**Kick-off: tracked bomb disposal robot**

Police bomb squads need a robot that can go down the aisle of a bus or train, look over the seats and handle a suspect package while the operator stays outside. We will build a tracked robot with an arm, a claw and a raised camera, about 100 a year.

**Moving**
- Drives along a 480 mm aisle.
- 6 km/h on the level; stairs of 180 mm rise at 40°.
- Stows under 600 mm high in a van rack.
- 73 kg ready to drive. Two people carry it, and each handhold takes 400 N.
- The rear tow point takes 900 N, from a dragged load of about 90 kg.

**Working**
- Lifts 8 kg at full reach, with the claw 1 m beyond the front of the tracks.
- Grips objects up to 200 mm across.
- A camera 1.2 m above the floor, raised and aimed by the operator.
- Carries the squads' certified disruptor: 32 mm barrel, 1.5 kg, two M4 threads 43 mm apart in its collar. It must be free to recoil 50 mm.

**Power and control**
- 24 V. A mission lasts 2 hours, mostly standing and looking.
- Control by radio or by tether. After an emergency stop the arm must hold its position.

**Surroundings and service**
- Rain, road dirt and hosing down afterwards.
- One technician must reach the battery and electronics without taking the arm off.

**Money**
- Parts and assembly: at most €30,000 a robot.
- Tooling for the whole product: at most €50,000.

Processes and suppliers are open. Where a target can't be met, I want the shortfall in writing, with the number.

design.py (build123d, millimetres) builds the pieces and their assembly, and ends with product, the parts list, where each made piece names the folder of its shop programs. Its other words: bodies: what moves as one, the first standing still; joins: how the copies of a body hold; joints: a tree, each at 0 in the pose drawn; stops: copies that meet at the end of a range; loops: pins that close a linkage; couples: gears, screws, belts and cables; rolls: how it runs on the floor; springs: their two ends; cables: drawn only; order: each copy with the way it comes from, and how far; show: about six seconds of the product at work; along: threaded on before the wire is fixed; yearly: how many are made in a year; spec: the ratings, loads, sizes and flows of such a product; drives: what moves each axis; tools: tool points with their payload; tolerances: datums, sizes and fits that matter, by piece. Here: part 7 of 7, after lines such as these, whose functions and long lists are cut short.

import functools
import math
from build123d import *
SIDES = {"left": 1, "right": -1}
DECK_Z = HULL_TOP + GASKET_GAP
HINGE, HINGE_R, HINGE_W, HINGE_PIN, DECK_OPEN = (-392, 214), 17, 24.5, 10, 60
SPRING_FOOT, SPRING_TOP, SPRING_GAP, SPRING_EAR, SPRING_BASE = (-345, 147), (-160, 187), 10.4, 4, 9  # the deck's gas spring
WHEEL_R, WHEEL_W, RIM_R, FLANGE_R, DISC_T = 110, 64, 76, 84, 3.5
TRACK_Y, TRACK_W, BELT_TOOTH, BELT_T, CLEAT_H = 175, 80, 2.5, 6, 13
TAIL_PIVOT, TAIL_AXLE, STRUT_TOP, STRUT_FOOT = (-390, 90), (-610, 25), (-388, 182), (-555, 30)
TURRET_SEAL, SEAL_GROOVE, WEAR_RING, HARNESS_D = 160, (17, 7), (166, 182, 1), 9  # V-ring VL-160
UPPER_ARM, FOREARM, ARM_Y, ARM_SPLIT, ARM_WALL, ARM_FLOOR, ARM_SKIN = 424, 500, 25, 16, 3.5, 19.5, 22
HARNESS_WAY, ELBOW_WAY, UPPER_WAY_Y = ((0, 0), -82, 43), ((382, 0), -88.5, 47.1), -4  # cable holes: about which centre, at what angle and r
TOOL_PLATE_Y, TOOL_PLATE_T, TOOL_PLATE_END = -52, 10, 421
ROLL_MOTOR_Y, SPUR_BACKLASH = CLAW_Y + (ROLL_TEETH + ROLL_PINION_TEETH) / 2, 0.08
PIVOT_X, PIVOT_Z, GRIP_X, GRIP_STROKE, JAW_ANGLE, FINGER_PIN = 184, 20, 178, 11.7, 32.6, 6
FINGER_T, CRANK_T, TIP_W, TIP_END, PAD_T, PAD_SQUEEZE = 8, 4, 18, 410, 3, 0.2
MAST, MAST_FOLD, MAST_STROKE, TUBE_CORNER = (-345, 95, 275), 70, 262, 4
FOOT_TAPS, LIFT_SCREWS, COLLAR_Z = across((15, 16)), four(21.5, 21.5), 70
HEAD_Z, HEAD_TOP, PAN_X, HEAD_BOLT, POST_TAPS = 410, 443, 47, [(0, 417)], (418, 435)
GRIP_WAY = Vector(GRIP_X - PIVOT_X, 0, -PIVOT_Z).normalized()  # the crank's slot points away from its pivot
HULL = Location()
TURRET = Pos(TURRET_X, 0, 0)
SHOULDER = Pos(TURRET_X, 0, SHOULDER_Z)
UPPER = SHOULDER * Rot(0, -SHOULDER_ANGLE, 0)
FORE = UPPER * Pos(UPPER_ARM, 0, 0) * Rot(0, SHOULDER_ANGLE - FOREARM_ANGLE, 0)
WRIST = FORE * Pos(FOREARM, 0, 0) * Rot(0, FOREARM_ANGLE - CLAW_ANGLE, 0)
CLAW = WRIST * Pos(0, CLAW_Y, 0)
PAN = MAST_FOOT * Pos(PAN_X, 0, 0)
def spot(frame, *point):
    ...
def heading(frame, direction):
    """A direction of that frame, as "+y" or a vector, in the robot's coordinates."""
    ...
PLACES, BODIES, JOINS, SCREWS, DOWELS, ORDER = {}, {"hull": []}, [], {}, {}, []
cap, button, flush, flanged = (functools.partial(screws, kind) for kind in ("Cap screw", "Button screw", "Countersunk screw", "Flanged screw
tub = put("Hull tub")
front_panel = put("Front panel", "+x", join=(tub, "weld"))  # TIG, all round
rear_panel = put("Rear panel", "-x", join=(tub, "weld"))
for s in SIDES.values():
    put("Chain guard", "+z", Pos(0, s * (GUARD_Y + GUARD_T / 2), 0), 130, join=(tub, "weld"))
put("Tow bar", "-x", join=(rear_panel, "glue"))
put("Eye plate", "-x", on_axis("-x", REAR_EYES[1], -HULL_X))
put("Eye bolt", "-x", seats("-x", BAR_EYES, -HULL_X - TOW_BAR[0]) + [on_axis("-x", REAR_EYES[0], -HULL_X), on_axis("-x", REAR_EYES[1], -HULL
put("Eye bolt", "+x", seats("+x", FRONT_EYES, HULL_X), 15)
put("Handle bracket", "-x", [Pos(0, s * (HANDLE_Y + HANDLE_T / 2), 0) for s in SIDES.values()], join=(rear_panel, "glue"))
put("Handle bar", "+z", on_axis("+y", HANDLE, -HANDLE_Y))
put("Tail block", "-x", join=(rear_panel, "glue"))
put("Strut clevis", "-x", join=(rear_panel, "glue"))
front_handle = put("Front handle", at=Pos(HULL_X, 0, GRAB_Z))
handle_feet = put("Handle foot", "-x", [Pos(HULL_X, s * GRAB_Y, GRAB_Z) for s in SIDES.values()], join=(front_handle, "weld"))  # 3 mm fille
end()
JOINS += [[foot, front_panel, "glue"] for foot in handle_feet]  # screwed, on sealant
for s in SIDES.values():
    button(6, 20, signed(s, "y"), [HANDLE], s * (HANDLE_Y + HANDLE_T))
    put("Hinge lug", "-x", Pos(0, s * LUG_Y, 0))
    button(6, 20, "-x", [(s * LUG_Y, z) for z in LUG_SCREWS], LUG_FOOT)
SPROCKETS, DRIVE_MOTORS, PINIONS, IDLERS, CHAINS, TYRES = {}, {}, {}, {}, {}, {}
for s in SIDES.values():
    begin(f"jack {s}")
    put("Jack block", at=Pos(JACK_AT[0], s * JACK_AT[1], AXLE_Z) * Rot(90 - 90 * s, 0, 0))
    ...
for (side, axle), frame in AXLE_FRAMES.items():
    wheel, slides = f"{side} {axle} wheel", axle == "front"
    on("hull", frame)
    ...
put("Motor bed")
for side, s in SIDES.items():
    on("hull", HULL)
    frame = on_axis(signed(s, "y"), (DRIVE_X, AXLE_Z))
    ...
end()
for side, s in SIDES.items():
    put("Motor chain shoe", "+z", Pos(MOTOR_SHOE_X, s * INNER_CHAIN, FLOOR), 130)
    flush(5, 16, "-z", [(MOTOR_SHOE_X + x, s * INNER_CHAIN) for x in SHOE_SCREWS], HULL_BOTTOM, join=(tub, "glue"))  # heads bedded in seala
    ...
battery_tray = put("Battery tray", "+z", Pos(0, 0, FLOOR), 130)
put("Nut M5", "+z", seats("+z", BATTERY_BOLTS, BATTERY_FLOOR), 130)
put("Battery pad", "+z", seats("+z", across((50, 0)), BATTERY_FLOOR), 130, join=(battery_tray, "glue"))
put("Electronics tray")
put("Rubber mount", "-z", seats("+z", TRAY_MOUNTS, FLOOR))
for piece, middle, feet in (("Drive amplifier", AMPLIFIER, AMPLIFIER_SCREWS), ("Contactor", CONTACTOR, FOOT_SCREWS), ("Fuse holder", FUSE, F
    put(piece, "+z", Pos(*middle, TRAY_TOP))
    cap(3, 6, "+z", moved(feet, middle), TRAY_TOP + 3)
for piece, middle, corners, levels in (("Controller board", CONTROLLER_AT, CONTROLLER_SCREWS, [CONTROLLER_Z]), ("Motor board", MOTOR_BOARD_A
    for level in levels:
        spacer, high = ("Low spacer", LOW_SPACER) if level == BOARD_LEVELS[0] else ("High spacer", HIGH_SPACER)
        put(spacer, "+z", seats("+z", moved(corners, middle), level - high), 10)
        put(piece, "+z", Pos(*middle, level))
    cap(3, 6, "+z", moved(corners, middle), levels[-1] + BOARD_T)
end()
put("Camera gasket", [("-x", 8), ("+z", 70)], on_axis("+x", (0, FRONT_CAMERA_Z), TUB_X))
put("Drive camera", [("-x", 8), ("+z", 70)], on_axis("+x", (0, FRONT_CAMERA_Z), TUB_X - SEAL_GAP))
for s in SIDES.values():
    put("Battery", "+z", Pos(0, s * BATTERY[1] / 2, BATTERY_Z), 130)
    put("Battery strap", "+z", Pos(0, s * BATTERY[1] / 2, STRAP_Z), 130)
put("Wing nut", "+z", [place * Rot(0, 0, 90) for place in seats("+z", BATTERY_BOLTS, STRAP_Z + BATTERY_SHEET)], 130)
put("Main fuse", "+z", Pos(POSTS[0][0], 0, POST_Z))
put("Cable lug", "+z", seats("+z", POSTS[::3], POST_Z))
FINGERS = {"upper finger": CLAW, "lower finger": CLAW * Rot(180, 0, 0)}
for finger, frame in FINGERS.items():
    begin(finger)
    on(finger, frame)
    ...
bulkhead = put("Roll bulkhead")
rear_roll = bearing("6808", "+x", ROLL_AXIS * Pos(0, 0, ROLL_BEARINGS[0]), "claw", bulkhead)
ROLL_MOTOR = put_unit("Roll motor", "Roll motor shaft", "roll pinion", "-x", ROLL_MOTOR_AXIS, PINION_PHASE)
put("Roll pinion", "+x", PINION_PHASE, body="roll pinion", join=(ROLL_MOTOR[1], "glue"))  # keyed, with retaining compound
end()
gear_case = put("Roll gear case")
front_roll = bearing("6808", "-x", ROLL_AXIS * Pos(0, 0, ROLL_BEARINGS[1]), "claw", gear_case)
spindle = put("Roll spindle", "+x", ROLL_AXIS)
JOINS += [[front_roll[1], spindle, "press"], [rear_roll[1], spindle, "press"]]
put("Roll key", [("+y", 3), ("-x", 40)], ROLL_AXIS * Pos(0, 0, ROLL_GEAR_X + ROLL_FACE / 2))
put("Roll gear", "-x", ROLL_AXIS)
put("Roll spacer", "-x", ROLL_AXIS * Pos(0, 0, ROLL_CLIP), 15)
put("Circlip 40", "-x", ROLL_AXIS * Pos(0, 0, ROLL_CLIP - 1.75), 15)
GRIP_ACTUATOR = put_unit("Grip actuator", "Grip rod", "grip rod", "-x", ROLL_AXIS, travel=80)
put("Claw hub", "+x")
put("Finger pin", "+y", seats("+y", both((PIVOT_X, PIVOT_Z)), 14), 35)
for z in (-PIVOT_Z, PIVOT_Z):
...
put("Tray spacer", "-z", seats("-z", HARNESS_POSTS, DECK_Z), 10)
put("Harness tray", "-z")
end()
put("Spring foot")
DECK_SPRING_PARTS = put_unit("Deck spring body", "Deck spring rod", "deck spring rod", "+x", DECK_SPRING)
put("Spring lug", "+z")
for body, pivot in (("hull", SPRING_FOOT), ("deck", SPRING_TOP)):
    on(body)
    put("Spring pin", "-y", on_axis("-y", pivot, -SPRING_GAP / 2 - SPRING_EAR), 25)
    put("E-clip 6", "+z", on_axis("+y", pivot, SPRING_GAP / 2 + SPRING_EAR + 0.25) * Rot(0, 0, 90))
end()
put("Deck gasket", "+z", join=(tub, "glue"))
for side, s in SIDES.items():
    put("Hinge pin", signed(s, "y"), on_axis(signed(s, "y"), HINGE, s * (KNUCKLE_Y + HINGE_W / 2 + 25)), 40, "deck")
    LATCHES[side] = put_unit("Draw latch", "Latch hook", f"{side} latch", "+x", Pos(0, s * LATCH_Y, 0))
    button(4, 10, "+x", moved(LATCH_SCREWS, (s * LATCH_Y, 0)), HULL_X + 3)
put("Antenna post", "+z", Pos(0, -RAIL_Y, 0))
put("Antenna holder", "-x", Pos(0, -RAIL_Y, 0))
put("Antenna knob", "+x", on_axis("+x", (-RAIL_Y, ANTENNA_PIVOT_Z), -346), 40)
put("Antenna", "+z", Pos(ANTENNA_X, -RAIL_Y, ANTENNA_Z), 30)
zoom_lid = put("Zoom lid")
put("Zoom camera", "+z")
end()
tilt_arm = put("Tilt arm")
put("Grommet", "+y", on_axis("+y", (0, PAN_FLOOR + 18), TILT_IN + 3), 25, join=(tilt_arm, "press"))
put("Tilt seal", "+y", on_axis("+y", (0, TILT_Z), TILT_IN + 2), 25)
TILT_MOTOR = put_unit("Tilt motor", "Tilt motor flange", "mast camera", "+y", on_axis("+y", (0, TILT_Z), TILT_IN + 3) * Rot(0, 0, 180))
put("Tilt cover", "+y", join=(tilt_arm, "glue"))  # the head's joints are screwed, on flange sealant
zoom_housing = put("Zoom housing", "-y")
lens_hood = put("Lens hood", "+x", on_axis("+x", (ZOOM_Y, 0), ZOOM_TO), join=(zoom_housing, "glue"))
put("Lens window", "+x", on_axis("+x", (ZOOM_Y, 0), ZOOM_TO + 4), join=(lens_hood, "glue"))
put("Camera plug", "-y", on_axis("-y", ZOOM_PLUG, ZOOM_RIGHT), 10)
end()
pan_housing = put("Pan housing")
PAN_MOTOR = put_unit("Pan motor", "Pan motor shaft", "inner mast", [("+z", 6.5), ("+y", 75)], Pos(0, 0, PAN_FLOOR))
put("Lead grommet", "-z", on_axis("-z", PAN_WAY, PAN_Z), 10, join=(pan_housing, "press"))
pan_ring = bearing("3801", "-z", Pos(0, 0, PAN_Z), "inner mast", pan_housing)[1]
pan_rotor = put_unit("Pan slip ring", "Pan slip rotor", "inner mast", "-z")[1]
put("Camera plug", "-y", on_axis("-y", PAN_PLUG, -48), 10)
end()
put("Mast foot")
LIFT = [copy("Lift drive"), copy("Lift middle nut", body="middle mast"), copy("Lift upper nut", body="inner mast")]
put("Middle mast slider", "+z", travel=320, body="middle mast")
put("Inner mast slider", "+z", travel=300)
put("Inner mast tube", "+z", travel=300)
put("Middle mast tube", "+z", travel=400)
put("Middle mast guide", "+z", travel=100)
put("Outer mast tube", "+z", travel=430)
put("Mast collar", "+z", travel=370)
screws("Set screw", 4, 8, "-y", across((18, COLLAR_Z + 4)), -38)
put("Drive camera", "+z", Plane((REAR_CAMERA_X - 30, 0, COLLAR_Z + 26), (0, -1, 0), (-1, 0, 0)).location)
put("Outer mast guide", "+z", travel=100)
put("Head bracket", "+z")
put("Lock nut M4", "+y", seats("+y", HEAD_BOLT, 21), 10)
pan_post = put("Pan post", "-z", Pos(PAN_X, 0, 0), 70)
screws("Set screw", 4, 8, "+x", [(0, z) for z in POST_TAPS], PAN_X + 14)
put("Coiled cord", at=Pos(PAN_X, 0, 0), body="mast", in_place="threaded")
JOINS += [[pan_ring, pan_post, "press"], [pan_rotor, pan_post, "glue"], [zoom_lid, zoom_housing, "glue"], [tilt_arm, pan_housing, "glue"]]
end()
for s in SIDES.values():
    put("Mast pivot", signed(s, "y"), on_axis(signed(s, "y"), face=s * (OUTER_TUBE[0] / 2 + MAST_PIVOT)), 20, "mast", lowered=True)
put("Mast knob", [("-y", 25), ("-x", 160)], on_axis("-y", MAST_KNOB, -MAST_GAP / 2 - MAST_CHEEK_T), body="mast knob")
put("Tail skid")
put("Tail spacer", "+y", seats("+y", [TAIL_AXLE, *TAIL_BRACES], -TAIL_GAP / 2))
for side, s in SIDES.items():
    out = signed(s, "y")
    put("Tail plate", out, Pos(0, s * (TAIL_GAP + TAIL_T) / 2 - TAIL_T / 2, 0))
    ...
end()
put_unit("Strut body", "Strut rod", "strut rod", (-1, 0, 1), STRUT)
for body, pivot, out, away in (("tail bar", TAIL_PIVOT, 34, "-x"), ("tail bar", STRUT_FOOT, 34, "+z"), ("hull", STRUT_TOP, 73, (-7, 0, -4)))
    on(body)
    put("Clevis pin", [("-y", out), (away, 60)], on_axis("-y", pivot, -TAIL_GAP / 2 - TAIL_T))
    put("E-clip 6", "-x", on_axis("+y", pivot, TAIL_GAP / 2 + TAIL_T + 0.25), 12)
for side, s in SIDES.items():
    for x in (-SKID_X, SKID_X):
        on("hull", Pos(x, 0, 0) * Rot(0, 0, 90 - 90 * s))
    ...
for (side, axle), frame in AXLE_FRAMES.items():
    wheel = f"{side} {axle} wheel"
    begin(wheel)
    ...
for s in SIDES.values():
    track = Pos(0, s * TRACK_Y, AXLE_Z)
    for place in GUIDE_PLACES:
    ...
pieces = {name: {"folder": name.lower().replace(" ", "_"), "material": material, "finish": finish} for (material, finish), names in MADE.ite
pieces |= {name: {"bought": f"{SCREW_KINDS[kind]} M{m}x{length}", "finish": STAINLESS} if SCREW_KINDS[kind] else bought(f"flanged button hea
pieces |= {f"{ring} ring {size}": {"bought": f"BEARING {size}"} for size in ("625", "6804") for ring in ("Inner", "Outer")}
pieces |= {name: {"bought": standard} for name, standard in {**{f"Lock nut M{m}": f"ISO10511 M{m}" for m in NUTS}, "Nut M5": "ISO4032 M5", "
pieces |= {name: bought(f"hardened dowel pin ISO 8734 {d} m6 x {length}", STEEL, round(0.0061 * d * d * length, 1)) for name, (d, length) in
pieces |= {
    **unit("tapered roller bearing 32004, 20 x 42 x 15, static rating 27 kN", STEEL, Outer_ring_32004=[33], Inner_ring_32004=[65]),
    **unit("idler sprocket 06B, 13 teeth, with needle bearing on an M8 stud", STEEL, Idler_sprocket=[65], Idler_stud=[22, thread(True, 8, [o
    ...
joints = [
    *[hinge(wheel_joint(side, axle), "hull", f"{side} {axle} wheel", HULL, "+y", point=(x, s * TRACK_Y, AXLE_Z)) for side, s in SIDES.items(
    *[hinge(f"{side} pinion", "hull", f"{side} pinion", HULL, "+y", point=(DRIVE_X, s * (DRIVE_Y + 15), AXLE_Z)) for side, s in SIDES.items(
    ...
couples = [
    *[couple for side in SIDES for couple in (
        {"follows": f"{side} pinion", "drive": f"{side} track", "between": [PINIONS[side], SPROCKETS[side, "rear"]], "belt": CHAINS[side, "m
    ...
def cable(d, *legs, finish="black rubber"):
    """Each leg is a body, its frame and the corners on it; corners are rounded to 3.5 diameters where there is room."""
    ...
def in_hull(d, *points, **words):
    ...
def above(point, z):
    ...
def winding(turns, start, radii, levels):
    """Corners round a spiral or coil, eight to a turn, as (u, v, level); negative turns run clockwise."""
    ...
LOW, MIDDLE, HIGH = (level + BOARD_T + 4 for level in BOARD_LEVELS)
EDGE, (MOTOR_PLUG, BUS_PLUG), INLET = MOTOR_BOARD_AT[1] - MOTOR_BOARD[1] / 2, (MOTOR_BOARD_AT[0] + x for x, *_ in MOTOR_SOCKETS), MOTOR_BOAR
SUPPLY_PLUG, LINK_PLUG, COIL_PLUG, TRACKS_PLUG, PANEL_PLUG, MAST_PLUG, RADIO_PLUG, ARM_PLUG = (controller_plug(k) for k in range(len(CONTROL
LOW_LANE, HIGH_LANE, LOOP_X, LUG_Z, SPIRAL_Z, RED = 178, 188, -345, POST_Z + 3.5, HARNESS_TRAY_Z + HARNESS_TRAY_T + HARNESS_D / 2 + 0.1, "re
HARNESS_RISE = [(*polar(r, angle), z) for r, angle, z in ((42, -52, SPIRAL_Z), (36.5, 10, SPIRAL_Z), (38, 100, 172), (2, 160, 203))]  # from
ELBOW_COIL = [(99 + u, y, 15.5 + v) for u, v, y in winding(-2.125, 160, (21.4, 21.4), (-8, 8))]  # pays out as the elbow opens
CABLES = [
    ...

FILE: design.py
    in_hull(4, (MOTOR_PLUG, EDGE, MIDDLE), (MOTOR_PLUG, -32, MIDDLE), (156, -46, 122)),  # wrist and claw
    in_hull(4, ARM_PLUG, above(ARM_PLUG, 140), (228, -55, 138), (190, -52, 122), (156, -46, 122)),  # brakes, lamps, lasers, 12 V and bus
    cable(HARNESS_D, ("deck", HULL, (172, -58, DECK_Z - 18), (172, -58, SPIRAL_Z)), ("deck", TURRET, *winding(1.875, -67.5, (58, 34), (SPIRAL_Z, SPIRAL_Z))),  # arm harness: its spiral takes up the turret's turn
          ("turret", TURRET, *HARNESS_RISE), ("turret", SHOULDER, (5.9, -2.5, -57), (116, UPPER_WAY_Y, -81), (122, UPPER_WAY_Y, -5)), ("upper arm", UPPER, (15.2, UPPER_WAY_Y, -108), (3.3, UPPER_WAY_Y, -23.5))),  # its loop bends on 3.5 diameters or more over the shoulder's range
    cable(8, ("upper arm", UPPER, (135.8, 0, -5), (204.4, 2, 0.9))),
    cable(2, ("upper arm", UPPER, (170, ARM_SKIN - 4, 5), (170, 7, 5), (135.8, 7, 0))),  # load sensor
    cable(7, ("upper arm", UPPER, (369, UPPER_WAY_Y, -14), (382.6, UPPER_WAY_Y, -24), (383.8, UPPER_WAY_Y, -68)), ("forearm", FORE, *ELBOW_COIL[1:], (135, 4, 72), (215, 0, 72), (215, 0, 27), (292, 0, -13), (335, 0, -13), (355, 0, 5), (355, 0, 24))),
    cable(6, ("forearm", FORE, (421, 0, 25), (417.2, 0, -84), (462, 26, -84), (490, 45, -58)), ("wrist", WRIST, (20, 45, -60), (70, 45, -60), (70, 45, -21), (48, 53, -13))),
    cable(4, ("wrist", WRIST, (31, 69, 0), (18, 78, 0), (18, ROLL_MOTOR_Y, 0), (34, ROLL_MOTOR_Y, 0))),  # roll motor
    cable(3.5, ("wrist", WRIST, (40, ROLL_MOTOR_Y + 13, 0), (40, ROLL_MOTOR_Y + 40, 0), (124, ROLL_MOTOR_Y + 40, 0))),  # claw camera
    cable(4, ("forearm", FORE, (360, 0, 55), (360, 0, 90), (238, -20, 92), (238, TOOL_PLATE_Y - 15, 90), (258, TOOL_PLATE_Y - 15, 90))),  # aiming camera
    cable(2.5, ("forearm", FORE, (415, -88, 64), (400, -92, 64), (396, -100, 96), (400, -92, 126), (403, -67, 128), (403, -67, 114))),  # lasers
    cable(2.5, ("forearm", FORE, (415, -88, -12), (398, -88, -12), (392, -67, 5), (392, -67, 36))),
    *[cable(2.5, ("turret", SHOULDER, (49, s * 32, -48), (49, s * 32, -80), (49, s * 12, -80), (34, -2, -67))) for s in SIDES.values()],  # the lamps branch off the harness
]

product = {
    "name": "Tracked bomb disposal robot",
    "yearly": 100,
    "pieces": pieces,

    "bodies": BODIES,
    "joins": JOINS,
    "joints": joints,
    "couples": couples,
    "loops": [
        *[{"between": [finger, "grip rod"], "type": "slot", "at": spot(frame, GRIP_X, 0, 0), "axis": heading(frame, "+y"), "along": heading(frame, GRIP_WAY)} for finger, frame in FINGERS.items()],
        *[{"between": pair, "at": [x, 0, z], "axis": [0, 1, 0]} for pair, (x, z) in ((["strut body", "tail bar"], STRUT_FOOT), (["deck spring body", "deck"], SPRING_TOP))],
    ],
    "stops": [
        {"joint": "deck", "at": 0, "between": [deck, front_panel]},
        {"joint": "deck", "at": DECK_OPEN, "between": ["Hinge knuckle-1", rear_panel]},
        {"joint": "mast fold", "at": 0, "between": ["Outer mast tube-1", "Mast bridge-1"]},
        {"joint": "mast fold", "at": MAST_FOLD, "between": ["Outer mast tube-1", "Mast base-1"]},
    ],
    "springs": [{"copy": "Coiled cord-1", "from": ["mast", spot(PAN, 0, 0, COLLAR_Z)], "to": ["inner mast", spot(PAN, 0, 0, HEAD_Z - 20)]}],
    "rolls": {"along": [1, 0, 0], "wheels": [*[[f"{side} track", TYRES[side, "rear"]] for side in SIDES], ["left roller", "Tail roller-1"], ["right roller", "Tail roller-2"]]},  # the other four wheels follow by chain; the rollers trail
    "drives": [  # tracks, shoulder, elbow, wrist and roll have spring-applied brakes; on the others "brake" is a worm or lead screw that locks itself
        *[{"joint": f"{side} track", "by": DRIVE_MOTORS[side], "rated": 18, "peak": 60, "speed": 960, "brake": True} for side in SIDES],
        {"joint": "turret", "by": TURRET_MOTOR, "rated": 40, "peak": 60, "speed": 24, "brake": True},
        {"joint": "shoulder", "by": SHOULDER_MOTOR, "rated": 215, "peak": 320, "speed": 14, "brake": True},
        {"joint": "elbow", "by": ELBOW_MOTOR, "rated": 119, "peak": 160, "speed": 14, "brake": True},
        {"joint": "wrist", "by": WRIST_MOTOR, "rated": 42, "peak": 60, "speed": 24, "brake": True},
        {"joint": "claw roll", "by": ROLL_MOTOR, "rated": 7, "peak": 12, "speed": 90, "brake": True},
        {"joint": "grip", "by": GRIP_ACTUATOR, "rated": 2700, "peak": 2700, "speed": 3, "brake": True},
        {"joint": "mast lift", "by": LIFT[:2], "rated": 150, "peak": 250, "speed": 20, "brake": True},
        {"joint": "pan", "by": PAN_MOTOR, "rated": 1.2, "peak": 2, "speed": 45, "brake": True},
        {"joint": "tilt", "by": TILT_MOTOR, "rated": 1.2, "peak": 2, "speed": 45, "brake": True},
    ],
    "tools": [{"on": "Claw hub-1", "at": spot(CLAW, TIP_END - 25, 0, 0), "payload_kg": 8}],
    "tolerances": {"together": [  # screwed together on the bench, their dowel holes reamed through from the open side, and marked as a set
        *[[host, "Trunnion"] for host in ("Upper arm", "Upper arm cover", "Left fork plate")],
        ["Left fork plate", "Forearm cover"], ["Left fork plate", "Forearm"], ["Forearm cover", "Forearm"],
        *[["Turret plate", cheek] for cheek in ("Left cheek", "Right cheek")],
    ]},
    "cables": CABLES,
    "order": ORDER,
    "show": [
        {"move": {"roll": round(math.pi * WHEEL_R), "mast lift": 140, "pan": -35, "tilt": -20}, "seconds": 1.2},
        {"move": {"turret": 25, "shoulder": -40, "elbow": 25, "wrist": -40, "claw roll": 90, "grip": GRIP_STROKE}, "seconds": 1.6},
        {"move": {"grip": 2}, "seconds": 0.6},
        {"move": {"turret": -50, "shoulder": -15, "elbow": 70, "wrist": -30, "claw roll": 180, "pan": 30, "tilt": 0}, "seconds": 1.5},
        {"move": {"turret": 0, "shoulder": 0, "elbow": 0, "wrist": 0, "claw roll": 0, "roll": 0, "grip": 0, "mast lift": 0, "pan": 0}, "seconds": 1.5},
    ],
    "spec": {
        "grams": 73000,
        "size": [None, 2 * TRACK_Y + TRACK_W, None], "volts": 24, "run_hours": 2,
        "loads": [{"on": "Tow bar-1", "newtons": 900, "way": [-1, 0, 0]}, {"on": "Handle bar-1", "newtons": 400, "way": [0, 0, 1]}, {"on": "Front handle-1", "newtons": 400, "way": [0, 0, 1]}],  # dragging 91 kg; carried by two
    },
}
